**Background**
Plants that run on compressed air, nitrogen, argon or carbon dioxide want to know what each branch main uses. They need a flanged thermal mass flowmeter for DN 50 lines, with a transmitter on the meter that shows the flow and sends it to the control room. We make process instruments. Assembly is by hand at benches, and tooling must pay for itself within two years' output.

**Goals**
- Measure 10 to 800 kg/h of air, often with a bend or valve close upstream.
- The display can face any of four sides, and set-up is done with the enclosure closed.
- Field wiring, done outdoors, must not expose the electronics to damp.
- Boards can be changed with the line under pressure. Probes come out for cleaning, once the line is vented, with the meter left in place.
- A single leak must not put line pressure on the transmitter.

**Constraints**
- 3,000 a year; factory cost at most 900 euros.
- Mates with EN 1092-1 DN 50 PN 40 flanges on 60.3 x 2.9 mm pipe. Rated as PN 40 allows at each temperature (40 bar cold), proof-tested at 60 bar.
- Takes up at most 500 mm of line, gaskets included. The transmitter reaches at most 310 mm from the pipe axis.
- At most 15 kg, so that one fitter can place it.
- Gas -20 to +160 °C, surrounding air -20 to +50 °C, outdoors, IP67.
- Fitters steady themselves on the transmitter: it bears 200 N in any direction at the middle of its far side.
- The gas must pick up no rust or grease.
- 24 V DC supply; 4 to 20 mA and RS-485 outputs; M20 x 1.5 cable entries for two cables and a spare.

## Design

**Decisions**

**1. What the line and the fitter do to it.** Three loads size the meter: 60 bar at proof test, 160 °C gas a hand's length from a display, and 200 N on the transmitter. Its far side ends up 272 mm from the pipe axis at the barrel. That gives 200 x 0.155 = 31 Nm where the transmitter leaves its socket, and 200 x 0.198 = 40 Nm where its neck stands on the pipe. The program's spec goes further, to 250 N and -40 to 180 °C, as a margin; the sums here use the brief's figures.

**2. A steady profile in half a metre.** A thermal probe reads one spot, so a bend upstream falsifies it. About 15 diameters of straight pipe would calm the flow, but 15 x 54.5 = 818 mm, and we have 500. I put a perforated plate at the inlet instead. Its 19 holes of 8.5 mm open 1,078 of the line's 2,333 mm², or 46%. The probes stand about 250 mm behind it, some 30 hole diameters, so that the jets can merge. The spool is 400 mm long; with the 7 mm plate and three 2 mm gaskets it takes 413 mm.

**3. One casting for pipe and boss.** The tube is investment-cast 316L with its sensor boss. A boss welded to plain pipe adds a saddle weld to make and inspect on every meter. Casting the flanges on as well would put two heavy discs at the ends of a thin wall, which is hard to feed. So the flanges are forged and butt-welded on. The bore narrows from the line's 54.5 to 49.2 mm, which leaves 3.65 mm of wall at the welds: 6 MPa x 24.6 / 3.65 = 40 MPa at proof test, far below the 170 MPa that 316L bears at least before it yields.

**4. Heating a probe from 24 V.** One Pt100 reads the gas; the other is held 15 K above it, and its power gives the flow. I estimate up to 103 mA at full flow, still to be tested. At 175 °C the element has 167 ohms, so it takes 17.2 V and 1.8 W. A Pt1000 would need 54 V for the same power, more than the supply has. The elements sit in 3.2 mm sheaths that reach 23.1 mm into the stream, 0.47 of the bore.

**5. Probes that come out and go back true.** Both sheaths are welded into one holder, which an M30 union nut presses on a copper ring. Welded-in probes could not be taken out for cleaning. A rubber ring would take the heat, but carbon dioxide at 40 bar soaks into rubber and can blister it when the line is vented. The nut, at 80 Nm, gives about 17 kN; 60 bar on the ring's 22 mm circle pushes back with 2.3 kN. A key pin sets the probes side by side across the flow. With the pin out of its keyway the holder stands 13 mm high and the nut cannot reach its thread.

**6. Keeping 160 °C away from the display.** The aluminium neck adapter stands on a 4 mm ring of PPS-GF40 and touches the boss only through that, three M5 screws and an O-ring. Ring and screws pass about 0.10 + 0.06 = 0.16 W/K; 4 mm of aluminium there would pass some 30 W/K. A stainless neck of 60 x 3 mm would need about 50 mm of length to do as well, and would take the reach from 279 to some 325 mm, over the limit. Three screws at 4 Nm clamp with about 12 kN, which keeps the joint closed up to roughly 100 Nm, against 40. Conical washers follow the plastic as it settles.

**7. A display that faces four ways.** The housing's foot turns in the adapter under two clamp shoes, until a rib meets a stop pin after 330 degrees. It seats on a dry 20 degree cone, which about doubles the grip of a flat seat. I estimate 30 to 45 Nm. A 200 N sideways push on the end of the terminal cover, with a lever of 112 mm about the neck axis, makes 22 Nm, which half that grip might not hold.

**8. Two rooms behind two covers.** The electronics sit behind the display cover, the terminals behind a second cover, and a potted bushing carries seven wires through the bulkhead. Fitters open only the terminal side. Both covers use one M125 x 2 thread with 4.5 turns engaged, and 2.5 mm O-rings squeezed 20%. Housing, covers, adapter and shoes are die-cast aluminium A380. Stainless is 2.9 times as dense, so remaking just 1.1 kg of these castings in it would use up the 2 kg in hand, and would cost more.

**9. Set-up through closed glass.** Push buttons would need three moving seals through the cover. I use infrared keys that see a finger on the 10 mm window; a web in the bezel parts each emitter from its receiver.

**Making, at 3,000 a year**
- Tube: investment-cast; ends, boss and seat turned, bore honed. The pipe blends into the boss at R3.
- Flanges: drop-forged, turned, drilled. They need draft and a round hub root.
- Plate: laser-cut blank, faces turned, flow holes drilled.
- Holder, tips and nut: turned from bar. Sheaths: sawn from drawn tube.
- Housing, covers, adapter, shoes: die-cast and powder-coated. They need draft, even walls, and 0.5 mm of stock on the main turned faces.
- Insulator and bezel: injection-moulded. Cover locks: metal injection moulding.
- Boards: etched, fitted and reflowed. Window liner and labels: cut from sheet and film.
- Bought: Pt100 elements, glass feedthrough, copper ring, vent plug, potted bushing, window, LCD, standoffs, glands, blanking plug, earth clamp, cable ties, O-rings, gaskets, gland pins and fasteners.

**Assembly**
1. Weld the flanges to the tube; passivate.
2. Fit stop pin, O-ring and vent plug to the adapter; screw it down on the insulator.
3. Weld the tips to the sheaths and cement in the elements. Weld sheaths and feedthrough to the holder.
4. Degrease the wetted parts. Fit copper ring, holder and nut; pressure-test.
5. Fit the bushing to the housing, plug in the sensor cable, set the housing on and tighten the shoes.
6. Fit the main, terminal and display boards, then the bezel.
7. Glaze the display cover; screw on both covers and lock them.
8. Fit glands, plug, earth clamp and labels. Calibrate, then tie the plate to the inlet flange for shipping.

**Check against the brief**
- Flow range, and readings close behind a bend: to be tested.
- Display to four sides: met, 330 degrees of turn where 270 are needed. Set-up with the enclosure closed: provided by the keys, to be tested in sunlight.
- Wiring apart from the electronics: met for the main and display boards. The terminal board is open to the air while the fitter works, so it needs a protective lacquer, which isn't in the model yet.
- Boards changed under pressure: met, through the covers. Probes out with the meter in place: met; each refit needs a new copper ring.
- Single leak: the feedthrough is rated at 100 bar if a sheath fails. Gas past the copper ring enters the neck and the electronics chamber, and leaves through a vent whose membrane bursts at 1 bar. If the ring is lost, 40 bar behind some 5 mm² of gap round the holder, against the vent's 31 mm², could leave up to about 6 bar in the housing. The housing is to be tested at that; if it fails, the vent must be larger.
- Mating flanges and pipe: met, with four 18 mm holes on a 125 mm circle and a 54.5 mm bore at the faces. PN 40 rating and proof pressure: 40 MPa at the welds by calculation, to be tested on every unit.
- Line length: met, 413 mm of 500. Reach: met, 279 mm of 310.
- Mass: about 13 kg by estimate, to be weighed.
- Temperature: I estimate the housing below 74 °C, against 80 °C for the LCD. The boards' own heat makes the LCD warmer than the housing; by how much is to be worked out, and the whole to be tested. If it is over 6 K, the plastic ring under the neck must be thicker.
- IP67: to be tested.
- 200 N at the far side: the neck's thinnest wall, 2.8 mm, sees under 6 MPa, where A380 yields at some 160, and the adapter joint stays closed. To be tested, with the clamp shoes, after hot running, since the plastic ring settles.
- No rust or grease: met, as only 316L and copper touch the gas, and wetted parts ship degreased.
- Supply and outputs: provided, to be tested. Entries: met, three M20 x 1.5.
- Cost and tooling payback: not costed. Before tooling is ordered, both must be worked out against 900 euros a meter and payback within 6,000 meters. Die-cast aluminium, the cast-on boss and the bought sealing parts serve them.

The weakest point is the swivel's grip. A push on the lower edge of the terminal cover can reach 32 Nm, inside the estimated range. That stays open: the grip must be measured before release, and if it can fall below 32 Nm, the shoes need larger screws than M5.

design.py (build123d, millimetres) builds the pieces and their assembly, and ends with product, the parts list, where each made piece names the folder of its shop programs. Its other words: bodies: what moves as one, the first standing still; joins: how the copies of a body hold; joints: a tree, each at 0 in the pose drawn; after: joints that move first; holds_by: the pair that keeps a setting, or hand, or load; flexible: thin and springy; stops: copies that meet at the end of a range; order: each copy with the way it comes from, and how far; show: about six seconds of the product at work; stands: false if it is held, hung or bolted down; mounted: what a wall, door or bench holds; comes_out: pulls right out; in_place: wound, tied or threaded where it sits; yearly: how many are made in a year; spec: the ratings, loads, sizes and flows of such a product; harnesses: wires and cables with their ends, holds and runs, cut to length. Part 1 of 2:

FILE: design.py
"""Flanged thermal mass flowmeter for gases, DN 50 PN 40, with a two-chamber transmitter. The gas flows along +y."""
from functools import cache
from math import cos, hypot, radians, sin, sqrt, tan

from build123d import *


# Profiles are lists of (radius, height) or (radius, height, corner radius).

# Layout
LENGTH, PIPE_Z, SENSOR_Y, HOUSING_OFF = 400, 122, 252, 211
CORD, GROOVE_W, GROOVE_DEPTH = 2.5, 3.4, 2  # radial O-rings, squeezed 20%, stretched 2% on spigots and fitted with silicone grease
LEAD_W, LEAD_L = 1, 2  # lead-in for an O-ring
PLAY = 0.05  # a side, taken off each spigot
PIN_PRESS = 0.01  # the two dowel holes are reamed so much under their pins
STOCK = 0.5  # on the machined faces of die castings
EDGE = 0.3  # chamfer on the cut edges that a hand meets
SLOPE = tan(radians(1.2))  # draft of the long cores

# Weld-neck flange with the mating sizes of EN 1092-1 type 11 B1, DN 50 PN 40; its weld end is turned down to the tube's
WELD_R = 28.25
LINE_R, BORE_R = 27.25, 24.6  # the bore narrows from the line's 60.3 x 2.9 to schedule 80, which leaves 3.65 of wall at the welds
FLANGE_R, FLANGE_T, FLANGE_H, FACE_R = 82.5, 20, 48, 51
FACE_H, HUB_R, HUB_H = 3, 37.5, 40
BOLT_R, BOLT_D = 62.5, 18
BOLTS = PolarLocations(BOLT_R, 4, 45).locations
FLANGE_BORE = [(LINE_R, 0), (BORE_R, HUB_H), (BORE_R, FLANGE_H)]
FLANGE_FRONT = [(FACE_R, 0), (FACE_R, FACE_H, 1.5), (FLANGE_R - 1, FACE_H), (FLANGE_R, FACE_H + 1)]
FLANGE_BACK = [(WELD_R, FLANGE_H), (WELD_R, HUB_H, 6), (HUB_R, FLANGE_T, 6), (FLANGE_R - 1, FLANGE_T), (FLANGE_R, FLANGE_T - 1)]

# Conditioner plate and its shipping ties
PLATE_R, PLATE_T, PLATE_EDGE = 76, 7, 0.5
JET_D, JET_PITCH = 8.5, 11
JETS = [Location(), *PolarLocations(JET_PITCH, 6), *PolarLocations(2 * JET_PITCH, 12)]
MARKS, MARK_DEPTH = (135, 180), 2.5  # V notches that line the plate up with a bolt and the sensor
TIE_W, TIE_T = 3.6, 1.2

# Measuring tube: the pipe lies along y, the sensor boss stands along z
PIPE_R, TURNED_R, WELD_LAND, TURNED_L = 30.15, 29.5, 9, 63
TUBE_FROM, TUBE_TO = FLANGE_H - SENSOR_Y, LENGTH - FLANGE_H - SENSOR_Y
TUBE_END = [(WELD_R, 0), (WELD_R, WELD_LAND - 1), (TURNED_R, WELD_LAND), (TURNED_R, TURNED_L), (PIPE_R, TURNED_L)]
BOSS_R, BOSS_BLEND = 27, 3
BOSS_H, NOSE_R, NOSE_H, NOSE_PITCH, NOSE_THREAD, RELIEF_W = 70, 15, 102, 1.5, 16, 3  # M30 x 1.5 for the union nut
PORT_R, SEAT_R, SEAT_Z = 8, 11.1, 85.5  # seat of a DIN 7603 ring 16 x 22
NECK_SCREWS, NECK_TAP, NECK_TAP_DEPTH, NECK_HOLE = PolarLocations(21, 3).locations, 5, 10.5, 5.5  # they hold the adapter, at 4 Nm
BOSS_TOP = [(NOSE_R - 1, NOSE_H), (NOSE_R, NOSE_H - 1), (NOSE_R, BOSS_H), (BOSS_R - LEAD_W, BOSS_H), (BOSS_R - PLAY, BOSS_H - LEAD_L)]

# Sensor insert, welded shut by a glass feedthrough that holds the line pressure if a sheath fails
SEAL_T, COLLAR_R, COLLAR_H, STEM_R, GUIDE_R, GUIDE_L, STEM_BORE = 1.5, 11, 16, 7, 7.9, 8, 10
STEM_FROM, STEM_TO, STEM_FLOOR, STEM_POINT, STEM_EDGE = 36, 110, 8, 1.8, 0.5
COLLAR_Z = SEAT_Z + SEAL_T
STEM = [(STEM_R - STEM_EDGE, STEM_FROM), (STEM_R, STEM_FROM + STEM_EDGE), (STEM_R, COLLAR_Z - GUIDE_L - 2), (GUIDE_R, COLLAR_Z - GUIDE_L), (GUIDE_R, COLLAR_Z), (COLLAR_R, COLLAR_Z)]
KEY_D, KEY_L, KEY_FROM, KEY_Z, KEY_DEPTH = 3, 5, 7.2, 90.5, 4.3  # out of its keyway the insert stands 13 high, and the nut can't start
KEYWAY_D, KEYWAY_L = 4, 14
SHEATH_D, SHEATH_BORE, SHEATH_L, SHEATH_IN = 3.2, 2.2, 36, 3
PROBE_OFF, ELEMENT_D, ELEMENT_L = 3.5, 2, 10
TIP_L, TIP_IN, TIP_ROUND = 1.5, 1, 1.2
SHEATH_DEPTH, LEAD_HOLE = SHEATH_L - TIP_IN, 2.5
FEED_IN, FEED_H = 3, 11
PROBES = [Pos(side * PROBE_OFF, 0, STEM_FROM + SHEATH_IN) for side in (1, -1)]
NUT_AF, NUT_R, NUT_H = 36, 19.5, 19  # 80 Nm seats the copper ring with 17 kN
NUT_SKIRT, NUT_LID, NUT_HOLE_R = 7, 6, 8.25
NUT_SIDE = [(17, 0), (17.5, 0.5), (17.5, NUT_SKIRT), (NUT_R, NUT_SKIRT + 1)]
NUT_Z = COLLAR_Z + COLLAR_H + NUT_LID - NUT_H

# Neck adapter and the two clamp shoes
ADAPTER_R, ADAPTER_FROM, TABLE_R, TABLE_FROM, TABLE_Z = 32.5, 62, 47.5, 107, 117
SKIRT_R, BOSS_SEAL_Z, INSULATOR_T, WEB_T, WEB_R = 27.4, 64, 4, 6, 16  # it stands on an insulator and nowhere touches the hot boss
WEB_Z = BOSS_H + INSULATOR_T
GATE_FLAT = SKIRT_R - 1  # a flat on the insulator's rim keeps the vestige of its gate off the adapter
SOCKET_R, SOCKET_Z, FOOT_SEAL_Z = 29.5, 89, 108  # takes the foot of the housing
CONE_L, CONE = 4, tan(radians(20))  # the foot seats in a dry cone, which doubles the grip of the shoes and frees itself
SOCKET = [(SOCKET_R + LEAD_W, TABLE_Z), (SOCKET_R, TABLE_Z - LEAD_L), (SOCKET_R, SOCKET_Z + CONE_L), (SOCKET_R - (CONE_L + 1) * CONE, SOCKET_Z - 1), (BOSS_R - 1, SOCKET_Z - 1)]
SKIRT = [(SKIRT_R, ADAPTER_FROM), (SKIRT_R, WEB_Z), (WEB_R - 1, WEB_Z)]
VENT, VENT_D, VENT_L, VENT_TAP = Location((-ADAPTER_R, 0, 81), (0, -90, 0)), 12, 7, 9.5  # lets out what leaks past the copper ring
EAR = [(30, TABLE_FROM + 1), (47, TABLE_FROM + 1), (47, 88), (30, 73)]
EAR_T, EAR_HOLE, EAR_AT = 8, 6.5, (40.5, 95)
SHOE_H, SHOE_GAP, SHOE_TURN, SHOE_SCREW_R, SHOE_TAP = 10, 17, 110, 41, 5  # the screws take 5 Nm; their holes are tapped through
HEEL_H, HEEL_X, LIP_R, LIP_H = 0.5, 44, 28, 4.5
CONICAL_WASHER = (5.3, 11, 1.2)  # DIN 6796, on seats that are masked for painting
SHOES = [Rot(0, 0, SHOE_TURN + turn) * Pos(0, 0, TABLE_Z + HEEL_H) for turn in (0, 180)]
STOP_R, STOP_TURN, STOP_D, STOP_L = 21.5, 45, 5, 20  # a pin in the adapter meets a rib in the neck
STOP_IN, RIB_R, RIB_W, SWIVEL = 12.5, 20.6, 6, (-120, 210)  # the display can face all four ways
STOP = Rot(0, 0, STOP_TURN) * Pos(STOP_R, 0, WEB_Z + STOP_IN + 1)

# Housing: the display axis is z, the neck points along x, the terminal chamber opens toward y
BARREL_R, RIM_R, RIM_Z = 61, 67, 63
SIDE_Y, SIDE_Z, WALL = 83, -55, 4
PAD_Y, ENTRY_Z, ENTRY_PITCH, ENTRY_D, GASKET_T = -68, -79.5, 35, 20, 0.8  # cable entries M20 x 1.5, EN 60423
# Sections of the lower body: y, half width, bottom, top
KEEL = [(-70, 50, -95, -64), (-45, 55.5, -102, -55), (-10, 62.5, -112.5, -22), (20, 66, -119.5, 2), (55, 67, -122, 12), (SIDE_Y + STOCK, 66, -121, 11)]
CABLE_WAY = [(-61, 48.5, -93.5, -67), (-43, 52, -98.5, -59), (-8, 58, -108.5, -26), (20, 62, -116, -2), (55, 63, -118, 8), (SIDE_Y + 2, 63, -118, 8)]
NECK_R, NECK_L, NECK_BORE_R, WAIST_R, WAIST_W = 30, 82.5, 25, 27.5, 5.5  # bore and waist
FOOT_X, WAIST_X = HOUSING_OFF - SOCKET_Z, HOUSING_OFF - TABLE_Z - HEEL_H
MOUTH_R, LEDGE_Z, FLOOR_Z, BULKHEAD_Y = 61, 37, -50, 8
FOOT = [(SOCKET_R - CONE_L * CONE, FOOT_X), (SOCKET_R - PLAY, FOOT_X - CONE_L + PLAY / CONE), (SOCKET_R - PLAY, WAIST_X - 1)]
BULKHEAD_T, BUSHING_Y, BUSHING_Z, BUSHING_D, BUSHING_PAD_R = 3, 12, -27, 16, 11.5  # a potted bushing M16 x 1.5 seals the chambers from each other
BUSHING, BUSHING_IN, BUSHING_H = Location((0, BUSHING_Y, BUSHING_Z), (-90, 0, 0)), 10, 6
POST_R, POST_D, STUD_X, STUD_Y = 50.5, 8, 37, 22  # posts for the boards
STUD_Z, TAP_D, TAP_DEPTH, STUD_L = -47, 4, 9.5, 8
POSTS = PolarLocations(POST_R, 4, 45).locations  # the display fits in quarter turns
FRONT, SIDE = Pos(0, 0, RIM_Z), Location((0, SIDE_Y, SIDE_Z), (-90, 0, 0))
ENTRIES = [Location((k * ENTRY_PITCH, PAD_Y, ENTRY_Z), (90, 0, 0)) for k in (-1, 0, 1)]
STUDS = [Location((side * STUD_X, STUD_Y, STUD_Z), (-90, 0, 0)) for side in (-1, 0, 1)]  # faced and left bare, as they carry the earth

# Covers: z = 0 is the shoulder; thread M125 x 2
THREAD_R, THREAD_PITCH, THREAD_FROM, SPIGOT_L = 62.5, 2, 9.5, 20
SEAL_R, SEAL_Z, SEAL_L, MOUTH_L = 63, -5, 8.5, 24
MOUTH = [(SEAL_R + LEAD_W, 0), (SEAL_R, -LEAD_L), (SEAL_R, -SEAL_L)]
SPIGOT = [(THREAD_R - 1.3, -SPIGOT_L), (THREAD_R, 1.3 - SPIGOT_L), (THREAD_R, RELIEF_W - THREAD_FROM), (SEAL_R - PLAY, RELIEF_W - THREAD_FROM), (SEAL_R - PLAY, 0)]
DISPLAY_COVER, TERMINAL_COVER = (68, 64.5, 51), (66.5, 60.5, 29)  # radius of the brim and of the crown, height
BRIM_H, BRIM_W, RIDGE_R, CROWN_FALL = 6, 2.5, 50, 3.5
DISH, COVER_BORE_R, NOTCH_TURN = 6.5, 58.3, -13
SPIGOT_MOUTH = [(COVER_BORE_R + EDGE, -SPIGOT_L), (COVER_BORE_R - EDGE, 2 * EDGE - SPIGOT_L)]
WINDOW_R, GLASS_R, GLASS_T, GLASS_Z, GLASS_SEAT_R = 43, 57.2, 10, 40.5, 57.5
PANE_SEAL_R, PANE_CORD, PANE_SEAL_H, LINER_T, LINER_R = 50, 4, 2.8, 1, 53
PANE_GAP = 0.35  # the O-ring holds the glass off its seat, and takes up the scatter of its thickness
CLIP_R, CLIP_T, CLIP_SLOT = 58.8, 2.5, 2.7  # groove for a bore snap ring SB 115
CLIP_Z = GLASS_Z - PANE_GAP - GLASS_T - LINER_T - CLIP_T
LOCK_R, LOCK_H, LOCK_NOSE, LOCK_OFF, LOCK_TURN = 7, 10, 11, 9, 63
LOCK_SINK, LUG_W, LOCK_TAP, EARTH_CLAMP_H = 2.7, 9, 9, 3
LOCK_WASHER, SPRING_WASHER = (4.1, 7, 1.2), (4.3, 9, 0.5)  # DIN 7980 and DIN 137: bore, outside, thickness
LOCKS = [FRONT * Rot(0, 0, LOCK_TURN) * Pos(DISPLAY_COVER[0] + LOCK_OFF, 0), SIDE * Rot(0, 0, -LOCK_TURN) * Pos(TERMINAL_COVER[0] + LOCK_OFF, 0)]
LUGS = [*LOCKS, SIDE * Rot(0, 0, 135) * Pos(TERMINAL_COVER[0] + LOCK_OFF, 0)]  # the third takes the earth clamp

# Electronics
BOARD_R, BOARD_T, BOARD_HOLE, STANDOFF_L = 56, 1.6, 4.3, 40
TERMINAL_BOARD, TERMINAL_BOARD_Y = (86, 42, 8), -13  # its round corners clear the cover as that turns; the terminals stand in line with its three screws
TERMINAL_HOLES = [Pos(stud.position.X, 0) for stud in STUDS]
BEZEL_R, BEZEL_H, BEZEL_WALL = 45.5, 11.7, 2
SCREEN, SCREEN_X, LCD, LCD_X = (30, 52), -4, (42, 58, 8.5), -7
KEYS_X, KEY_PITCH, KEY_PAD, KEY_HOLE = 23, 19, 16, 7.5
BAFFLE, OPTO_OFF = (9, 1), 2.5  # a web between the emitter and the receiver of each key, up to the glass
KEYS = [Pos(KEYS_X, k * KEY_PITCH) for k in (-1, 0, 1)]
DISPLAY_Z = LEDGE_Z + BOARD_T + STANDOFF_L
FILM, HOUSING_LABEL, NECK_LABEL = 0.4, (BARREL_R, 56, 85), (ADAPTER_R, 136, 39)  # labels: radius, degrees of wrap, height; the film is drawn thick

# Nets of the three plugs, from pin 1 onward. The fitter brings the field cables to the screw terminals.
SENSOR_NETS = ["REF_I", "REF_P", "REF_N", "REF_RET", "HOT_I", "HOT_P", "HOT_N", "HOT_RET"]
LINK_NETS = ["LOOP", "LOOP_GND", "+24V", "GND", "BUS_GND", "RS485_B", "RS485_A"]
DISPLAY_NETS = ["+3V3", "GND", "SCK", "MOSI", "CS", "A0", "IR", "KEY1", "KEY2", "KEY3"]
COLOURS = ["red", "black", "yellow", "green", "blue", "white", "orange", "violet", "grey", "brown"]
SENSOR_SOCKET, LINK_SOCKET, DISPLAY_SOCKET, NOTCH_R = (36, 0), (0, -36), (14, -11), 12  # on the main board
NOTCHES = [Rot(0, 0, turn) * Pos(BOARD_R, 0) * Rot(0, 0, 135) for turn in (0, -90)]  # ways for the sensor and link harnesses
TIE_HOLES, TIE_HOLE = [notch * Pos(NOTCH_R + 4.6, 0) for notch in NOTCHES], 3.2

UP, DOWN = (Align.CENTER, Align.CENTER, Align.MIN), (Align.CENTER, Align.CENTER, Align.MAX)
CUT = Mode.SUBTRACT


def outline(points):
    """A flat face through the points, with the corners rounded that name a radius."""
    with BuildSketch() as sketch:
        Polygon(*[p[:2] for p in points], align=None)
        for u, v, radius in (p for p in points if len(p) == 3):
            fillet(sketch.vertices().sort_by_distance((u, v, 0))[0], radius)
    return sketch.face()


def revolved(profile):
    with BuildPart() as body:
        revolve(Plane.XZ * outline(profile), Axis.Z)
    return body.part


def prism(section, length):
    """A (y, z) section drawn along x, both ways."""
    with BuildPart() as body:
        extrude(Plane.YZ * outline(section), length / 2, both=True)
    return body.part


def ring(inner, outer, z, height):
    return revolved([(inner, z), (outer, z), (outer, z + height), (inner, z + height)])


def drafted(radius, z, height, slope=SLOPE):
    """A cone that narrows away from z, upward or downward."""
    return revolved([(0, z), (radius, z), (radius - slope * abs(height), z + height), (0, z + height)])


def tapped(depth, d=TAP_D, pitch=0.7):
    """A blind thread below z = 0, with the tap drill running on."""
    core = (d - pitch) / 2
    return revolved([(0, 0), (d / 2, 0), (d / 2, -depth), (core, -depth), (core, -depth - 2), (0, -depth - 2.6)])


def hexagon(across, z, height):
    with BuildPart() as body:
        with BuildSketch(Plane.XY.offset(z)):
            RegularPolygon(across / 2, 6, major_radius=False)
        extrude(amount=height)
    return body.part


def rim(part, place):
    """The outline of the flat face that lies at this place."""
    plane = Plane(place)
    return min(part.faces().filter_by(plane), key=lambda face: abs(plane.to_local_coords(face.center()).Z)).outer_wire()


def make_flange():
    with BuildPart() as flange:
        add(revolved([*FLANGE_FRONT, *FLANGE_BACK[::-1], *FLANGE_BORE[::-1]]))
        with Locations(BOLTS):
            Hole(BOLT_D / 2)
    return flange.part


def make_conditioner():
    with BuildPart() as plate:
        Cylinder(PLATE_R, PLATE_T, align=UP)
        chamfer(plate.edges().filter_by(GeomType.CIRCLE), PLATE_EDGE)
        with Locations(BOLTS):
            Hole(BOLT_D / 2)
        with Locations(JETS):
            Hole(JET_D / 2)
        chamfer([mouth.edge() for face in plate.faces().filter_by(Plane.XY) for mouth in face.inner_wires()], EDGE)
        with Locations([Rot(0, 0, turn) * Pos(PLATE_R - MARK_DEPTH, 0) * Rot(0, 0, -45) for turn in MARKS]):
            Box(6, 6, PLATE_T, align=Align.MIN, mode=CUT)
    return plate.part


def tee(end, boss):
    """The outside of the pipe, with this profile at both ends, and a boss of that profile blended into it."""
    with BuildPart() as body:
        add(revolved([(0, TUBE_FROM + end[0][1]), *[(r, TUBE_FROM + s) for r, s in end], *[(r, TUBE_TO - s) for r, s in end[::-1]], (0, TUBE_TO - end[0][1])]), rotation=(-90, 0, 90))
        add(revolved([(0, boss[0][1]), *boss, (BOSS_R - PLAY, 0), (0, 0)]))
        fillet(body.edges().filter_by(GeomType.BSPLINE), BOSS_BLEND)
    return body.part


def make_measuring_tube():
    with BuildPart() as tube:
        add(tee(TUBE_END, BOSS_TOP))
        Cylinder(BORE_R, 2 * LENGTH, rotation=(90, 0, 0), mode=CUT)
        with Locations((0, 0, NOSE_H)):
            CounterBoreHole(PORT_R, SEAT_R, NOSE_H - SEAT_Z, NOSE_H)
        with Locations((0, SEAT_R, NOSE_H)):  # the keyway sets the probes across the flow
            Hole(KEYWAY_D / 2, KEYWAY_L)
        with Locations((0, 0, BOSS_H)), Locations(NECK_SCREWS):
            add(tapped(NECK_TAP_DEPTH, NECK_TAP, 0.8), mode=CUT)
    return tube.part


def make_probe_holder():
    floor, shoulder = STEM_FROM + STEM_FLOOR, COLLAR_Z + COLLAR_H
    with BuildPart() as holder:
        add(revolved([(0, STEM_FROM), *STEM, (COLLAR_R, shoulder), (GUIDE_R, shoulder), (GUIDE_R, STEM_TO), (0, STEM_TO)]))
        add(revolved([(0, floor - STEM_POINT), (STEM_BORE / 2, floor), (STEM_BORE / 2, STEM_TO), (0, STEM_TO)]), mode=CUT)
        with Locations(PROBES):
            Cylinder((SHEATH_D + PLAY) / 2, SHEATH_IN, align=DOWN, mode=CUT)
            Cylinder(LEAD_HOLE / 2, STEM_FLOOR, align=UP, mode=CUT)
        with Locations(Location((0, COLLAR_R, KEY_Z), (-90, 0, 0))):
            Hole((KEY_D - PIN_PRESS) / 2, KEY_DEPTH)
    return holder.part


def make_sheath():
    with BuildPart() as sheath:
        Cylinder(SHEATH_D / 2, SHEATH_L, align=DOWN)
        Hole(SHEATH_BORE / 2)
    return sheath.part


def make_sheath_tip():
    r, spigot = SHEATH_D / 2, (SHEATH_BORE - PLAY) / 2
    with BuildPart() as tip:
        add(revolved([(0, -TIP_L), (r, -TIP_L, TIP_ROUND), (r, 0), (spigot, 0), (spigot, TIP_IN), (0, TIP_IN)]))
    return tip.part


def make_union_nut():
    with BuildPart() as nut:
        add(revolved([(0, 0), *NUT_SIDE, (NUT_R, NUT_H - 1), (NUT_R - 2.5, NUT_H), (0, NUT_H)]))
        add(hexagon(NUT_AF, 0, NUT_H), mode=Mode.INTERSECT)
        Hole(NUT_HOLE_R)
        Cylinder(NOSE_R, NUT_H - NUT_LID, align=UP, mode=CUT)
        add(ring(0, NOSE_R + 0.25, NUT_H - NUT_LID, -RELIEF_W), mode=CUT)
    return nut.part


def make_insulator():
    """Keeps the heat of the pipe from the transmitter, and centres the adapter on the nose."""
    inner, outer = NOSE_R + 0.1, SKIRT_R - 0.1
    with BuildPart() as insulator:
        add(revolved([(inner + 0.6, 0), (outer, 0), (outer - 0.05, INSULATOR_T, 0.8), (inner, INSULATOR_T)]))
        with Locations(NECK_SCREWS):
            add(drafted(NECK_HOLE / 2 + 0.1, INSULATOR_T, -INSULATOR_T), mode=CUT)
        split(bisect_by=Plane((-GATE_FLAT, 0, 0), z_dir=(1, 0, -SLOPE)))
    return insulator.part


@cache
def adapter_outside():
    top, end = TABLE_Z + STOCK, ADAPTER_FROM - STOCK
    with BuildPart() as body:
        add(revolved([(0, end - 0.4), (BOSS_R - 5, end - 0.4), (ADAPTER_R, end, 3), (ADAPTER_R, TABLE_FROM - 0.5, 1.5), (TABLE_R, TABLE_FROM, 1), (TABLE_R, top), (0, top)]))
        with BuildSketch(Plane.YZ) as ears:
            add(outline(EAR))
            with Locations(EAR_AT):
                Circle(EAR_HOLE / 2, mode=CUT)
            mirror(about=Plane.YZ)
        for face in ears.faces():
            extrude(Plane.YZ * face, EAR_T / 2, both=True, taper=5)
        with BuildSketch(Plane.YZ.offset(TABLE_R - 1)), Locations((0, (TABLE_FROM + TABLE_Z) / 2)):  # arrow for the way of the flow
            Polygon((-6, -0.9), (1, -0.9), (1, -2.5), (7, 0), (1, 2.5), (1, 0.9), (-6, 0.9), align=None)
        extrude(amount=1.5, taper=10)
    return body.part


@cache
def adapter_core():
    """The bore with the boss of the stop pin, two pockets in the flange, and leads for the shoe screws between them"""
    top, floor = TABLE_Z + STOCK, TABLE_FROM + WALL
    with BuildPart() as core:
        add(revolved([(34, top), (34.6, floor, 1), (42.4, floor, 1), (43, top)]))
        with BuildSketch(Plane.XY.offset(floor)), PolarLocations(SHOE_SCREW_R, 2, SHOE_TURN):
            Rectangle(20, 7)
            Circle(SHOE_TAP + 0.5)
        extrude(amount=top - floor, taper=3, mode=CUT)
        with PolarLocations(SHOE_SCREW_R, 2, SHOE_TURN):
            add(drafted(1.8, top, -8, 2 * SLOPE))
        add(revolved([(0, top), (SOCKET_R - 0.3, top), (SOCKET_R - 0.9, SOCKET_Z + CONE_L), (SKIRT_R, SOCKET_Z), (SKIRT_R - 0.3, WEB_Z + WEB_T, 0.5),
                      (WEB_R, WEB_Z + WEB_T), (WEB_R - 0.3, WEB_Z - STOCK), (0, WEB_Z - STOCK)]))
        with BuildSketch(Plane(STOP).offset(WEB_T - STOP_IN - 1)):
            Circle(STOP_D)
            Rectangle(10, WALL + 1, align=(Align.MIN, Align.CENTER))
        extrude(amount=STOP_IN + 1 - WEB_T, taper=3, mode=CUT)
        add(STOP * drafted(STOP_D / 2 - 0.3, 0, -STOP_IN - 1 - STOCK))
    return core.part


def skirt_core():
    return drafted(SKIRT_R - 0.3, ADAPTER_FROM - 1, WEB_Z - STOCK - ADAPTER_FROM + 1, 2 * SLOPE)


def make_adapter():
    with BuildPart() as adapter:
        add(adapter_outside())
        add(adapter_core(), mode=CUT)
        add(revolved([(TABLE_R + 5, TABLE_Z), *SOCKET, (WEB_R - 1, SOCKET_Z - 1), *SKIRT[::-1], (TABLE_R + 5, ADAPTER_FROM)]), mode=Mode.INTERSECT)
        add(ring(0, BOSS_R + GROOVE_DEPTH - PLAY, BOSS_SEAL_Z, GROOVE_W), mode=CUT)
        with Locations(SHOES), Locations((SHOE_SCREW_R, 0)):
            Hole(SHOE_TAP / 2, 12)
        with Locations(NECK_SCREWS):
            Hole(NECK_HOLE / 2, TABLE_Z)
        with Locations(STOP):
            Hole((STOP_D - PIN_PRESS) / 2, STOP_L)
        with Locations(VENT):
            Hole(VENT_D / 2, VENT_TAP)
            Hole((VENT_D - 1.5) / 2, ADAPTER_R)
    return adapter.part


def make_clamp_shoe():
    """A strap clamp: the heel stands on the adapter, the lip presses the foot of the housing down."""
    high = SHOE_H - HEEL_H
    with BuildPart() as shoe:
        add(revolved([(LIP_R, 0), (HEEL_X, 0), (HEEL_X, -HEEL_H), (TABLE_R - 0.1, -HEEL_H), (TABLE_R, 0), (TABLE_R - 0.5, high, 1.5),
                      (NECK_R + 1.5, high), (NECK_R + 1, LIP_H, 0.8), (LIP_R + 0.3, LIP_H)]))
        split(bisect_by=Plane((SHOE_GAP / 2, 0, 0), z_dir=(1, 0, -SLOPE)))
        Box(2 * HEEL_X + 1, 2 * TABLE_R, HEEL_H, align=DOWN, mode=CUT)
        with BuildSketch(Plane.XY.offset(high)), Locations((SHOE_SCREW_R + 5, 0)):
            SlotCenterToCenter(10, 6.3)
        extrude(amount=-SHOE_H, taper=1.5, mode=CUT)
        with BuildSketch(Plane.XY.offset(high)), Locations((SHOE_SCREW_R + 5, 0)):
            SlotCenterToCenter(10, CONICAL_WASHER[1] + 1)
        extrude(amount=-CONICAL_WASHER[2], taper=5, mode=CUT)
        with BuildSketch(Plane.XY.offset(high)), Locations(Rot(0, 0, 42), Rot(0, 0, -42)):  # cored pockets
            SlotArc(Edge.make_circle(39, start_angle=-24, end_angle=24), 9)
        extrude(amount=LIP_H - high, taper=5, mode=CUT)
    return shoe.part


def oval(y, half, bottom, top):
    """Four arcs across y: round ends, and crowns that meet them at 5 degrees of draft."""
    c, s, high = cos(radians(85)), sin(radians(85)), (top - bottom) / 2
    apart = (half - high) / (c + s - 1)
    r = half - apart * c
    u, v = (apart + r) * c, r * s
    points = [(x, y, bottom + high + z) for x, z in [(u, -v), (half, 0), (u, v), (0, high), (-u, v), (-half, 0), (-u, -v), (0, -high), (u, -v)]]
    return Wire([Edge.make_three_point_arc(*points[k:k + 3]) for k in (0, 2, 4, 6)])


def keel(rows):
    """The body that flows from the cable entries to the round terminal chamber."""
    return Solid.make_loft([oval(*row) for row in rows])


def corner(y, z):
    """All that lies before y and above z, with draft on both faces."""
    return prism([(-99, z - 99 * SLOPE), (y - (BUSHING_Z - z) * SLOPE, z, 3), (y + (99 - BUSHING_Z) * SLOPE, 99), (-99, 99)], 200)


@cache
def housing_outside():
    top = RIM_Z + STOCK
    with BuildPart() as body:
        add(keel(KEEL))
        add(revolved([(0, -72), (BARREL_R, -72), (BARREL_R, LEDGE_Z - 5, 4), (RIM_R + 0.5, LEDGE_Z + 2, 4), (RIM_R, top), (0, top)]), rotation=(0, 0, 90))
        fillet([e for e in body.edges().filter_by(GeomType.BSPLINE) if abs(hypot((e @ 0.3).X, (e @ 0.3).Y) - BARREL_R) < 0.01], 8)
        add(drafted(NECK_R + 0.6, FOOT_X + STOCK - NECK_L, NECK_L, SLOPE / 2), rotation=(0, 90, 0))
        fillet([e for e in body.edges().filter_by(GeomType.BSPLINE) if (e @ 0.3).X > 0 and abs(hypot((e @ 0.3).Y, (e @ 0.3).Z) - NECK_R) < 0.6], 2)
        for side in (-1, 1):
            split(bisect_by=Plane((0, PAD_Y - 1.5, 0), z_dir=(side * SLOPE, 1, 0)))
        with BuildPart(mode=Mode.PRIVATE) as lug:
            with BuildSketch(Plane.XY.offset(-22)), Locations((-7, 0)):
                SlotCenterToCenter(17, LUG_W + 1)
            extrude(amount=22 + STOCK, taper=1.5)
            split(bisect_by=Plane((0, 0, -15), z_dir=(-0.5, 0, 1)))
        with Locations(LUGS):
            add(lug.part)
    return body.part


@cache
def housing_cores():
    """The electronics chamber, the terminal chamber with the cable way under the bulkhead, and the bore of the neck"""
    barrel = drafted(BARREL_R - 3.2, LEDGE_Z, FLOOR_Z - LEDGE_Z - 15, SLOPE * 0.8)
    with BuildPart() as electronics:
        add([barrel, drafted(MOUTH_R, RIM_Z + STOCK, LEDGE_Z - RIM_Z - STOCK, 1.5 * SLOPE)])
        add(keel(KEEL) - corner(BULKHEAD_Y - BULKHEAD_T, FLOOR_Z), mode=CUT)
        with BuildSketch(Plane.XY.offset(LEDGE_Z - 100)), Locations(POSTS):
            Circle(POST_D / 2 + 1.1)
            Rectangle(12, WALL + 2, align=(Align.MIN, Align.CENTER))
        extrude(amount=100, taper=0.6, mode=CUT)
    with BuildPart() as terminals:
        add(SIDE * drafted(MOUTH_R, STOCK, PAD_Y - SIDE_Y, SLOPE * 0.7))
        add(keel(CABLE_WAY), mode=Mode.INTERSECT)
        add(corner(BULKHEAD_Y, FLOOR_Z - WALL), mode=CUT)
        with Locations(STUDS):
            add(drafted(POST_D / 2 + 1, -16, 16 + STOCK, 2 * SLOPE), mode=CUT)
        add(BUSHING * drafted(BUSHING_PAD_R + 0.5, -5, 5 + STOCK, 4 * SLOPE), mode=CUT)
        add(BUSHING * drafted(BUSHING_D / 2 - 1, STOCK + 1, -BUSHING_IN, 2 * SLOPE) - electronics.part)
    with BuildPart() as neck:
        add(drafted(NECK_BORE_R, FOOT_X + STOCK, -NECK_L, SLOPE * 0.8), rotation=(0, 90, 0))
        with BuildSketch(Plane.YZ.offset(FOOT_X + STOCK)), Locations((0, -RIB_R)):
            Rectangle(RIB_W, 10, align=(Align.CENTER, Align.MAX))
        extrude(amount=-NECK_L, taper=-0.6, mode=CUT)
        add(barrel, mode=CUT)
    return electronics.part, terminals.part, neck.part


def make_housing():
    relief = RELIEF_W - MOUTH_L
    with BuildPart() as housing:
        add(housing_outside())
        for core in housing_cores():
            add(core, mode=CUT)
        with Locations(FRONT, SIDE):
            add(revolved([(0, 1), (90, 1), (90, 0), *MOUTH, (THREAD_R, -SEAL_L), (THREAD_R, relief), (THREAD_R + 0.25, relief), (THREAD_R + 0.25, -MOUTH_L), (0, -MOUTH_L)]), mode=CUT)
        with Locations(Rot(0, 90, 0)):  # the foot, with its O-ring groove and the waist for the shoes
            add(revolved([(0, FOOT_X), *FOOT, (35, WAIST_X - 1), (35, FOOT_X + 1), (0, FOOT_X + 1)]), mode=CUT)
            add([ring(SOCKET_R - GROOVE_DEPTH, 35, HOUSING_OFF - FOOT_SEAL_Z, -GROOVE_W), ring(WAIST_R, 35, WAIST_X, -WAIST_W)], mode=CUT)
        with Locations(BUSHING):
            Cylinder(BUSHING_PAD_R + 1, 1, align=UP, mode=CUT)
            Hole(BUSHING_D / 2, BUSHING_IN)
        with Locations(STUDS):
            Cylinder(POST_D / 2 + 2, 1, align=UP, mode=CUT)
        split(bisect_by=Plane((0, PAD_Y, 0), z_dir=(0, 1, 0)))
        with Locations(ENTRIES):
            Hole(ENTRY_D / 2, 8)
        with Locations(LUGS):
            add(tapped(LOCK_TAP), mode=CUT)
        with Locations(*STUDS, *[Pos(0, 0, LEDGE_Z) * post for post in POSTS]):
            add(tapped(TAP_DEPTH), mode=CUT)
        for face in (FRONT, SIDE, ENTRIES[1]):
            chamfer(rim(housing.part, face).edges(), EDGE)
    return housing.part


@cache
def cover_outside(brim, crown, height):
    """A dished crown with four bar notches, and twelve grip flutes between them."""
    end, edge, wall = -SPIGOT_L - STOCK, height - CROWN_FALL, brim - BRIM_W
    with BuildPart() as flute:
        with BuildSketch(Plane.XY.offset(height + 1)), Locations((crown + 1, 0)):
            SlotOverall(22, 12)
        extrude(amount=-height * 0.55 - 4, taper=1.5)
        add(revolved([(0, 0), (wall - 0.8, 0), (crown - 1, edge - 1.2, 3), (RIDGE_R, height - 1.2), (0, height)]), mode=CUT)
    with BuildPart() as cover:
        add(revolved([(0, end), (SEAL_R, end), (SEAL_R + 0.6, -STOCK), (brim + STOCK, -STOCK), (brim + EDGE, BRIM_H - 2 * EDGE), (brim - EDGE, BRIM_H), (wall, BRIM_H, 0.5),
                      (crown, edge, 3), (RIDGE_R, height, 2), (WINDOW_R, height - DISH), (0, height - DISH)]), rotation=(0, 0, NOTCH_TURN))
        with Locations([Rot(0, 0, NOTCH_TURN + 22.5 * k) for k in range(16) if k % 4]):
            add(flute.part, mode=CUT)
        notch = prism([(-3.5, 0, 1), (3.5, 0, 1), (11.5, 8), (-11.5, 8)], 40)
        with PolarLocations(RIDGE_R, 4, NOTCH_TURN), Locations(Location((0, 0, height - 4.5), (0, 11, 0))):
            add(notch, mode=CUT)
    return cover.part


def cover_core(ceiling, *inward):
    end = -SPIGOT_L - STOCK
    return revolved([(0, end), (COVER_BORE_R, end), (COVER_BORE_R - SLOPE * (ceiling - end), ceiling, 1), *inward])


def display_cover_core():
    seat, step = GLASS_Z - STOCK, GLASS_Z - STOCK + PANE_SEAL_H
    return cover_core(seat, (PANE_SEAL_R - 0.4, seat), (PANE_SEAL_R - 0.7, step), (WINDOW_R + 0.3, step), (WINDOW_R, DISPLAY_COVER[2] - DISH), (0, DISPLAY_COVER[2] - DISH))


def terminal_cover_core():
    floor = TERMINAL_COVER[2] - DISH - WALL
    return cover_core(floor + 1, (WINDOW_R + 4, floor + 1), (WINDOW_R + 2, floor), (0, floor))


def threaded_cover(size, core):
    with BuildPart() as cover:
        add(cover_outside(*size))
        add(core, mode=CUT)
        add(revolved([(0, 0), *SPIGOT_MOUTH[::-1], *SPIGOT, (size[0] - EDGE, 0), (size[0], EDGE), (size[0], 60), (0, 60)]), mode=Mode.INTERSECT)
        add([ring(SEAL_R - GROOVE_DEPTH, SEAL_R, SEAL_Z, GROOVE_W), ring(SEAL_R - GROOVE_DEPTH, SEAL_R, -THREAD_FROM, RELIEF_W)], mode=CUT)
    return cover.part


def make_display_cover():
    with BuildPart() as cover:
        add(threaded_cover(DISPLAY_COVER, display_cover_core()))
        add([ring(0, GLASS_SEAT_R, 0, GLASS_Z), ring(0, PANE_SEAL_R, GLASS_Z, PANE_SEAL_H), ring(0, CLIP_R, CLIP_Z, CLIP_SLOT)], mode=CUT)
    return cover.part


def make_terminal_cover():
    return threaded_cover(TERMINAL_COVER, terminal_cover_core())


def make_cover_lock():
    """Its nose clamps the brim of a cover, and swings clear when the screw is eased."""
    with BuildPart() as lock:
        with BuildSketch(Plane.XY.offset(BRIM_H)):
            with Locations((-LOCK_NOSE / 2, 0)):
                SlotCenterToCenter(LOCK_NOSE, 2 * LOCK_R)
            Circle(LOCK_NOSE, mode=Mode.INTERSECT)
        extrude(amount=LOCK_H - BRIM_H, taper=0.5)
        add(drafted(LOCK_R - 1, BRIM_H, -BRIM_H))
        add([drafted(2.35, LOCK_H, -LOCK_H, SLOPE / 2), drafted(4, LOCK_H, -LOCK_SINK)], mode=CUT)
        with Locations((3 - LOCK_R, 0)):  # it stands on a heel behind the screw
            Box(2 * LOCK_R, 2 * LOCK_R, HEEL_H, align=UP, mode=CUT)
    return lock.part


def make_window_liner():
    with BuildPart() as liner:
        Cylinder(GLASS_R, LINER_T, align=UP)
        Hole(LINER_R)
    return liner.part


def bezel_core():
    r, under = BEZEL_R - BEZEL_WALL, BEZEL_H - BEZEL_WALL
    with BuildPart() as core:
        add(revolved([(0, 0), (r, 0), (r - 0.3, under, 0.8), (0, under)]))
        with BuildSketch(Plane.XY.offset(under)), Locations(KEYS):
            Rectangle(*BAFFLE)
        extrude(amount=-6, taper=0.7, mode=CUT)
    return core.part


def make_bezel():
    w = BEZEL_WALL
    with BuildPart() as bezel:
        add(revolved([(0, BEZEL_H), (BEZEL_R - 0.3, BEZEL_H, 2), (BEZEL_R, w, 0.5), (BOARD_R, w), (BOARD_R, 0), (0, 0)]))
        add(bezel_core(), mode=CUT)
        with BuildSketch(Plane.XY.offset(BEZEL_H)), Locations(KEYS):
            RectangleRounded(KEY_PAD, KEY_PAD, 1.5)
        extrude(amount=0.5, taper=5)
        with BuildSketch(Plane.XY.offset(BEZEL_H + 1)):
            with Locations((SCREEN_X, 0)):
                RectangleRounded(*SCREEN, 1.5)
            with Locations(KEYS):
                Circle(KEY_HOLE / 2)
        extrude(amount=-w - 1, taper=2, mode=CUT)
        with BuildSketch(Plane.XY.offset(BEZEL_H - w)), Locations(KEYS):
            Rectangle(*BAFFLE)
        extrude(amount=w + 0.5, taper=1)
        with Locations(POSTS):
            Hole(2.25)
    return bezel.part


def make_display_board():
    with BuildPart() as board:
        Cylinder(BOARD_R, BOARD_T, align=UP)
        with Locations(POSTS):
            Hole(BOARD_HOLE / 2)
    return board.part


def make_main_board():
    with BuildPart() as board:
        add(make_display_board())
        with Locations(NOTCHES):
            Hole(NOTCH_R)
        with Locations(TIE_HOLES):
            Hole(TIE_HOLE / 2)
    return board.part


def make_terminal_board():
    with BuildPart() as board:
        with BuildSketch(), Locations((0, TERMINAL_BOARD_Y)):
            RectangleRounded(*TERMINAL_BOARD)
        extrude(amount=BOARD_T)
        with Locations(TERMINAL_HOLES):
            Hole(BOARD_HOLE / 2)
    return board.part


def label(radius, wrap, height):
    with BuildPart() as film:
        with BuildSketch(Plane.XZ), Locations((radius, 0)):
            Rectangle(FILM, height, align=Align.MIN)
        revolve(axis=Axis.Z, revolution_arc=wrap)
    return film.part


def make_housing_label():
    return label(*HOUSING_LABEL)


def make_neck_label():
    return label(*NECK_LABEL)


# Bought parts

def make_o_ring(inner, cord=CORD):
    return Torus(inner + cord / 2, cord / 2)


def make_pin(d, length):
    return ring(0, d / 2, 0, length)


def make_washer(bore, outside, thick):
    return ring(bore / 2, outside / 2, 0, thick)


def make_cap_screw(d, length):
    head, key = {4: (3.5, 3), 5: (4.25, 4)}[d]
    with BuildPart() as screw:
        add(revolved([(0, -length), (d / 2, -length), (d / 2, 0), (head, 0), (head, d, 0.4), (0, d)]))
        add(hexagon(key, 0.45 * d, d), mode=CUT)
    return screw.part


def make_pan_screw(length):
    with BuildPart() as screw:
        add(revolved([(0, -length), (2, -length), (2, 0), (4, 0), (4, 3.1, 1.8), (0, 3.1)]))
        with Locations([Location((0, 0, 3), (0, 0, turn)) for turn in (0, 90)]):
            Box(4.4, 1, 3.5, mode=CUT)
    return screw.part


def make_hexagon_screw():
    with BuildPart() as screw:
        add(hexagon(8, 0, 3.5))
        Cylinder(SHOE_TAP / 2, 20, align=DOWN)
    return screw.part


def make_vent_plug():
    """The membrane closes the floor of its socket."""
    with BuildPart() as plug:
        Cylinder(VENT_D / 2, VENT_L, align=DOWN)
        add(hexagon(6, 0, 0.5 - VENT_L), mode=CUT)
    return plug.part


def make_feedthrough():
    """Weld flange and M8 socket; the glass and its eight pins are left undrawn"""
    spigot = STEM_BORE / 2 - PLAY
    return revolved([(0, -FEED_IN), (spigot, -FEED_IN), (spigot, 0), (GUIDE_R, 0), (GUIDE_R, 2), (4, 2), (4, FEED_H), (3.2, FEED_H), (3.2, 4), (0, 4)])


def make_window():
    with BuildPart() as window:
        Cylinder(GLASS_R, GLASS_T, align=UP)
        chamfer(window.edges().filter_by(GeomType.CIRCLE), 0.5)
    return window.part


def make_earth_clamp():
    """Base plate and saddle as one; its tabs straddle the lug"""
    with BuildPart() as clamp:
        Box(LUG_W, LUG_W + 4, 2 * EARTH_CLAMP_H)
        Box(LUG_W, LUG_W + 0.6, EARTH_CLAMP_H, align=DOWN, mode=CUT)
        Hole(BOARD_HOLE / 2)
        with Locations([(0, side * 4, EARTH_CLAMP_H / 2) for side in (-1, 1)]):
            Box(LUG_W, 2.8, 1, mode=CUT)
    return clamp.part


def make_standoff():
    with BuildPart() as standoff:
        add([hexagon(7, 0, STANDOFF_L), ring(0, TAP_D / 2, 0, -STUD_L)])
        with Locations((0, 0, STANDOFF_L)):
            Hole(TAP_D / 2, STUD_L)
    return standoff.part


def make_circlip():
    with BuildPart() as circlip:
        add(ring(CLIP_R - 4.5, CLIP_R, 0, CLIP_T))
        with Locations((0, -CLIP_R)):
            Box(12, 20, 10, mode=CUT)
    return circlip.part


def make_line_bushing():
    with BuildPart() as bushing:
        add(hexagon(19, 0, BUSHING_H))
        Cylinder(BUSHING_D / 2, BUSHING_IN, align=DOWN)
    return bushing.part


def make_gland():
    """Body and dome nut as one"""
    with BuildPart() as gland:
        add(revolved([(0, -7), (ENTRY_D / 2, -7), (ENTRY_D / 2, 12), (11.5, 12), (11.5, 24, 4.5), (0, 24)]))
        add([hexagon(24, 0, 4), hexagon(24, 11, 7)], rotation=(0, 0, 30))
        add([ring(0, 6.9, -7, 31), ring(0, 8.45, 6, 16)], mode=CUT)
    return gland.part


def make_gland_pin():
    return revolved([(0, 8), (6.5, 8, 1), (6.5, 23), (2.7, 23), (2.7, 32, 1.5), (0, 32)])


def make_blanking_plug():
    with BuildPart() as plug:
        add(hexagon(23, 0, 4))
        Cylinder(12.5, 4, align=UP, mode=Mode.INTERSECT)
        Cylinder(ENTRY_D / 2, 7, align=DOWN)
    return plug.part


def make_cable_tie():
    """Round the rims of plate and flange, with its tail tucked back through the bolt hole; x is radial, y along the pipe."""
    inner, front, head = BOLT_R + sqrt(BOLT_D ** 2 - TIE_W ** 2) / 2, -PLATE_T, PLATE_R + 2.5
    with BuildPart() as tie:
        with BuildSketch():
            bundle = outline([(inner, FLANGE_T), (inner, front), (PLATE_R, front), (PLATE_R, -2), (FLANGE_R, FACE_H), (FLANGE_R, FLANGE_T)])
            offset(bundle, TIE_T)
            add(bundle, mode=CUT)
            with BuildLine():
                FilletPolyline((head, front), (head, front - 14), (BOLT_R, front - 14), (BOLT_R, FLANGE_T + 15), radius=7)
            trace(line_width=TIE_T)
        extrude(amount=TIE_W / 2, both=True)
        with Locations((head, front + 1)):
            Box(5, 6, 6)
    return tie.part

INLET, OUTLET = Location((0, 0, PIPE_Z), (-90, 0, 0)), Location((0, LENGTH, PIPE_Z), (90, 0, 0))
NECK, HOUSING = Location((0, SENSOR_Y, PIPE_Z), (0, -90, 0)), Pos(-HOUSING_OFF, SENSOR_Y, PIPE_Z)
TOP, END, THROUGH = HOUSING * FRONT, HOUSING * SIDE, HOUSING * BUSHING * Pos(0, 0, GASKET_T)

if __name__ == "__main__":
    flange, sheath, shoe, lock, tie = make_flange(), make_sheath(), make_clamp_shoe(), make_cover_lock(), make_cable_tie()
    standoff, seats = make_standoff(), [HOUSING * entry * Pos(0, 0, GASKET_T) for entry in ENTRIES]
    on_bezel = [HOUSING * Pos(0, 0, DISPLAY_Z + BOARD_T + BEZEL_WALL) * post for post in POSTS]
    on_board, on_lug, on_washer = [HOUSING * stud * Pos(0, 0, STANDOFF_L + BOARD_T) for stud in STUDS], HOUSING * LUGS[2] * Pos(0, 0, EARTH_CLAMP_H), Pos(0, 0, SPRING_WASHER[2])
    on_web = [NECK * Pos(0, 0, WEB_Z + WEB_T) * screw for screw in NECK_SCREWS]
    assembly = Compound(children=[
        NECK * make_measuring_tube(),  # Measuring tube-1
        *[end * flange for end in (INLET, OUTLET)],  # Flange
        INLET * Rot(180, 0, 0) * make_conditioner(),  # Conditioner-1
        *[INLET * Rot(0, 0, turn) * Rot(90, 0, 0) * tie for turn in range(45, 360, 90)],  # Cable tie
        NECK * Pos(0, 0, SEAT_Z) * ring(PORT_R + 0.1, COLLAR_R, 0, SEAL_T),  # Process seal-1
        NECK * make_probe_holder(),  # Probe holder-1
        NECK * Location((0, KEY_FROM, KEY_Z), (-90, 0, 0)) * make_pin(KEY_D, KEY_L),  # Key pin-1
        *[NECK * probe * sheath for probe in PROBES],  # Sheath
        *[NECK * probe * Pos(0, 0, -SHEATH_L) * make_sheath_tip() for probe in PROBES],  # Sheath tip
        *[NECK * probe * Pos(0, 0, -SHEATH_DEPTH) * make_pin(ELEMENT_D, ELEMENT_L) for probe in PROBES],  # Pt100
        NECK * Pos(0, 0, STEM_TO) * make_feedthrough(),  # Feedthrough-1
        NECK * Pos(0, 0, NUT_Z) * make_union_nut(),  # Union nut-1
        NECK * STOP * Pos(0, 0, -STOP_IN) * make_pin(STOP_D, STOP_L),  # Stop pin-1
        NECK * Pos(0, 0, BOSS_SEAL_Z + GROOVE_W / 2) * make_o_ring(BOSS_R),  # Boss O-ring-1
        NECK * make_adapter(),  # Adapter-1
        NECK * Pos(0, 0, BOSS_H) * make_insulator(),  # Insulator-1
        *[place * make_washer(*CONICAL_WASHER) for place in on_web],  # Neck washer
        *[place * Pos(0, 0, CONICAL_WASHER[2]) * make_cap_screw(NECK_TAP, 20) for place in on_web],  # Neck screw
        NECK * VENT * make_vent_plug(),  # Vent plug-1
        NECK * Location((0, 0, ADAPTER_FROM + 3), (0, 0, -NECK_LABEL[1] / 2)) * make_neck_label(),  # Neck label-1
        NECK * Pos(0, 0, FOOT_SEAL_Z + GROOVE_W / 2) * make_o_ring(SOCKET_R - GROOVE_DEPTH),  # Foot O-ring-1
        *[NECK * place * shoe for place in SHOES],  # Clamp shoe
        *[NECK * place * Pos(SHOE_SCREW_R, 0, SHOE_H - HEEL_H - CONICAL_WASHER[2]) * make_washer(*CONICAL_WASHER) for place in SHOES],  # Shoe washer
        *[NECK * place * Pos(SHOE_SCREW_R, 0, SHOE_H - HEEL_H) * make_hexagon_screw() for place in SHOES],  # Shoe screw
        HOUSING * make_housing(),  # Housing-1
        HOUSING * Location((0, 0, -55), (0, 0, -90 - HOUSING_LABEL[1] / 2)) * make_housing_label(),  # Housing label-1
        *[place * make_gland() for place in seats[::2]],  # Gland
        *[place * ring(6, 8.45, 6, 16) for place in seats[::2]],  # Gland seal
        *[place * make_gland_pin() for place in seats[::2]],  # Gland pin
        seats[1] * make_blanking_plug(),  # Blanking plug-1
        *[place * ring(ENTRY_D / 2, 12, 0, -1) for place in seats],  # Entry gasket
        THROUGH * make_line_bushing(),  # Line bushing-1
        THROUGH * ring(BUSHING_D / 2, 10, 0, -1),  # Bushing gasket-1
        HOUSING * Pos(0, 0, LEDGE_Z) * make_main_board(),  # Main board-1
        HOUSING * Pos(0, 0, DISPLAY_Z) * make_display_board(),  # Display board-1
        HOUSING * Location((0, STUD_Y + STANDOFF_L, STUD_Z), (-90, 0, 0)) * make_terminal_board(),  # Terminal board-1
        HOUSING * Pos(LCD_X, 0, DISPLAY_Z + BOARD_T) * Box(*LCD, align=UP),  # LCD-1
        HOUSING * Pos(0, 0, DISPLAY_Z + BOARD_T) * make_bezel(),  # Bezel-1
        *[HOUSING * Pos(0, 0, LEDGE_Z + BOARD_T) * post * standoff for post in POSTS],  # Standoff
        *[HOUSING * stud * standoff for stud in STUDS],  # Standoff
        *[place * make_washer(*SPRING_WASHER) for place in (*on_bezel, *on_board, on_lug)],  # Spring washer
        *[place * on_washer * make_pan_screw(10) for place in on_bezel],  # Bezel screw
        *[place * on_washer * make_pan_screw(8) for place in on_board],  # Board screw
        HOUSING * LUGS[2] * make_earth_clamp(),  # Earth clamp-1
        on_lug * on_washer * make_pan_screw(10),  # Earth screw-1
        TOP * make_display_cover(),  # Display cover-1
        TOP * Pos(0, 0, GLASS_Z + (PANE_SEAL_H - PANE_GAP) / 2) * make_o_ring(PANE_SEAL_R - PANE_CORD, PANE_CORD),  # Window O-ring-1
        TOP * Pos(0, 0, GLASS_Z - PANE_GAP - GLASS_T) * make_window(),  # Window-1
        TOP * Pos(0, 0, CLIP_Z + CLIP_T) * make_window_liner(),  # Window liner-1
        TOP * Pos(0, 0, CLIP_Z) * make_circlip(),  # Circlip-1
        END * make_terminal_cover(),  # Terminal cover-1
        *[mouth * Pos(0, 0, SEAL_Z + GROOVE_W / 2) * make_o_ring(SEAL_R - GROOVE_DEPTH) for mouth in (TOP, END)],  # Cover O-ring
        *[HOUSING * place * lock for place in LOCKS],  # Cover lock
        *[HOUSING * place * Pos(0, 0, LOCK_H - LOCK_SINK) * make_washer(*LOCK_WASHER) for place in LOCKS],  # Lock washer
        *[HOUSING * place * Pos(0, 0, LOCK_H - LOCK_SINK + LOCK_WASHER[2]) * make_cap_screw(TAP_D, 16) for place in LOCKS],  # Lock screw
    ])


def at(place, x=0, y=0, z=0):
    return [round(v, 2) for v in (place * Pos(x, y, z)).position]


def way(place):
    return [round(v, 4) for v in place.z_axis.direction]


def copies(name, *numbers):
    return [f"{name}-{n}" for n in numbers]


def put(names, side, travel):
    return {"put": [names] if isinstance(names, str) else names, "from": side, "travel": travel}


def thread(male, d, pitch, start, end, place=Location()):
    return {"male": male, "d": d, "pitch": pitch, "from": at(place, z=start), "to": at(place, z=end)}


def harness(name, after, near, far, nets, run, size="AWG26", **holds):
    """Twisted wires from one end to the other, pin to pin."""
    return {"name": name, "after": after, "ends": {"near": near, "far": far}, "holds": holds, "runs": [{"via": ["near", *run, "far"], "cover": "twisted"}],
            "wires": [[net, f"near.{k}", f"far.{k}", f"{size} PTFE {COLOURS[k - 1]}", 0.25] for k, net in enumerate(nets, 1)]}


def probe_leads(n, nets):
    """An element's own leads are threaded through the holder and spot-welded to the feedthrough; their slack is stowed in the stem."""
    probe = PROBES[n - 1]
    return {"name": f"Probe {n}", "after": "Feedthrough-1", "runs": [["element", 115, "pins"]],
            "ends": {"element": {"on": f"Pt100-{n}", "by": "lead", "at": at(NECK * probe, z=ELEMENT_L - SHEATH_DEPTH), "out": OUTWARD, "row": DOWNSTREAM, "pitch": 0.4},
                     "pins": {"on": "Feedthrough-1", "by": "weld", "at": at(NECK, probe.position.X / 2, 0, STEM_TO - FEED_IN), "out": INWARD, "row": DOWNSTREAM, "pitch": 1.5}},
            "wires": [[net, f"element.{k}", f"pins.{k}", f"AWG30 PTFE {COLOURS[k - 1]}", 0.16] for k, net in enumerate(nets, 1)]}


def main_socket(ref):
    return {"board": "Main board-1", "ref": ref, "after": "Standoff-1"}


def tied(notch):
    return {"tie": "Main board-1", "after": "Standoff-1", "at": at(HOUSING * notch, NOTCH_R + 1.5, 0, LEDGE_Z + BOARD_T + 1.5), "along": way(notch * Rot(-90, 0, 0))}


def bushing_leads(z, out):
    return {"on": "Line bushing-1", "by": "lead", "at": at(THROUGH, z=z), "out": out, "row": INWARD, "pitch": 1.2}


def cover_joints(name, n, mouth):
    pivot = {"on": "transmitter", "at": at(HOUSING * LOCKS[n - 1]), "axis": way(mouth)}
    return [  # the lock washer is loose, and is moved with its screw
        {"name": f"{name} screw", "type": "screw", "moves": f"{name} screw", **pivot, "pitch": 0.7, "range": [0, 4320], "comes_out": True},
        {"name": f"{name} lock", "type": "hinge", "moves": f"{name} lock", **pivot, "after": {f"{name} screw": 360}, "holds_by": [f"Cover lock-{n}", "Housing-1"]},
        {"name": f"{name} cover", "type": "screw", "moves": f"{name} cover", **pivot, "at": at(mouth), "pitch": THREAD_PITCH, "range": [0, 2160],
         "comes_out": True, "after": {f"{name} screw": 360, f"{name} lock": 180}, "holds_by": [f"Cover lock-{n}", f"{name.title()} cover-1"]}]


STEEL, DIE_CAST, BLUE, GREY = "stainless steel 316L", "aluminium A380", "#1270cc paint", "#c9cbcd paint"
MADE = {
    **dict.fromkeys(["Measuring tube", "Flange", "Conditioner", "Probe holder", "Sheath", "Sheath tip", "Cover lock"], (STEEL, "stainless steel")),
    "Union nut": ("stainless steel 17-4PH", "silver"),
    **dict.fromkeys(["Housing", "Adapter", "Clamp shoe"], (DIE_CAST, BLUE)),
    **dict.fromkeys(["Display cover", "Terminal cover"], (DIE_CAST, GREY)),
    **dict.fromkeys(["Main board", "Display board", "Terminal board"], ("FR4", "green")),
    **dict.fromkeys(["Housing label", "Neck label"], ("polyester film", "black plastic")),
    "Insulator": ("PPS-GF40", "#5a4630 plastic"), "Window liner": ("PET", "white plastic"), "Bezel": ("PC-ABS V0", "#14161c plastic")}
PIECES = {name: {"folder": name.lower().replace(" ", "_"), "material": material, "finish": finish} for name, (material, finish) in MADE.items()}
PIECES["Measuring tube"]["threads"] = [thread(True, 2 * NOSE_R, NOSE_PITCH, NOSE_H - NOSE_THREAD, NOSE_H)]
PIECES["Union nut"]["threads"] = [thread(False, 2 * NOSE_R, NOSE_PITCH, 0, NUT_H - NUT_LID - RELIEF_W)]
PIECES["Housing"]["threads"] = [thread(False, 2 * THREAD_R, THREAD_PITCH, -SEAL_L, RELIEF_W - MOUTH_L, mouth) for mouth in (FRONT, SIDE)]
PIECES["Display cover"]["threads"] = PIECES["Terminal cover"]["threads"] = [thread(True, 2 * THREAD_R, THREAD_PITCH, -THREAD_FROM, 1.5 - SPIGOT_L)]
GLAND, ENTRY_THREAD = "nickel-plated brass cable gland M20 x 1.5, long neck, for cable 7 to 13 mm, IP68", [thread(True, ENTRY_D, 1.5, 0, -7)]
EPDM = {"material": "rubber EPDM", "finish": "black rubber"}
ABOVE, BELOW, OUTWARD = [0, 0, 1], [0, 0, -1], [-1, 0, 0]
INWARD, UPSTREAM, DOWNSTREAM = [1, 0, 0], [0, -1, 0], [0, 1, 0]
SHOES_EASED = {"shoe screw 1": 180, "shoe screw 2": 180}
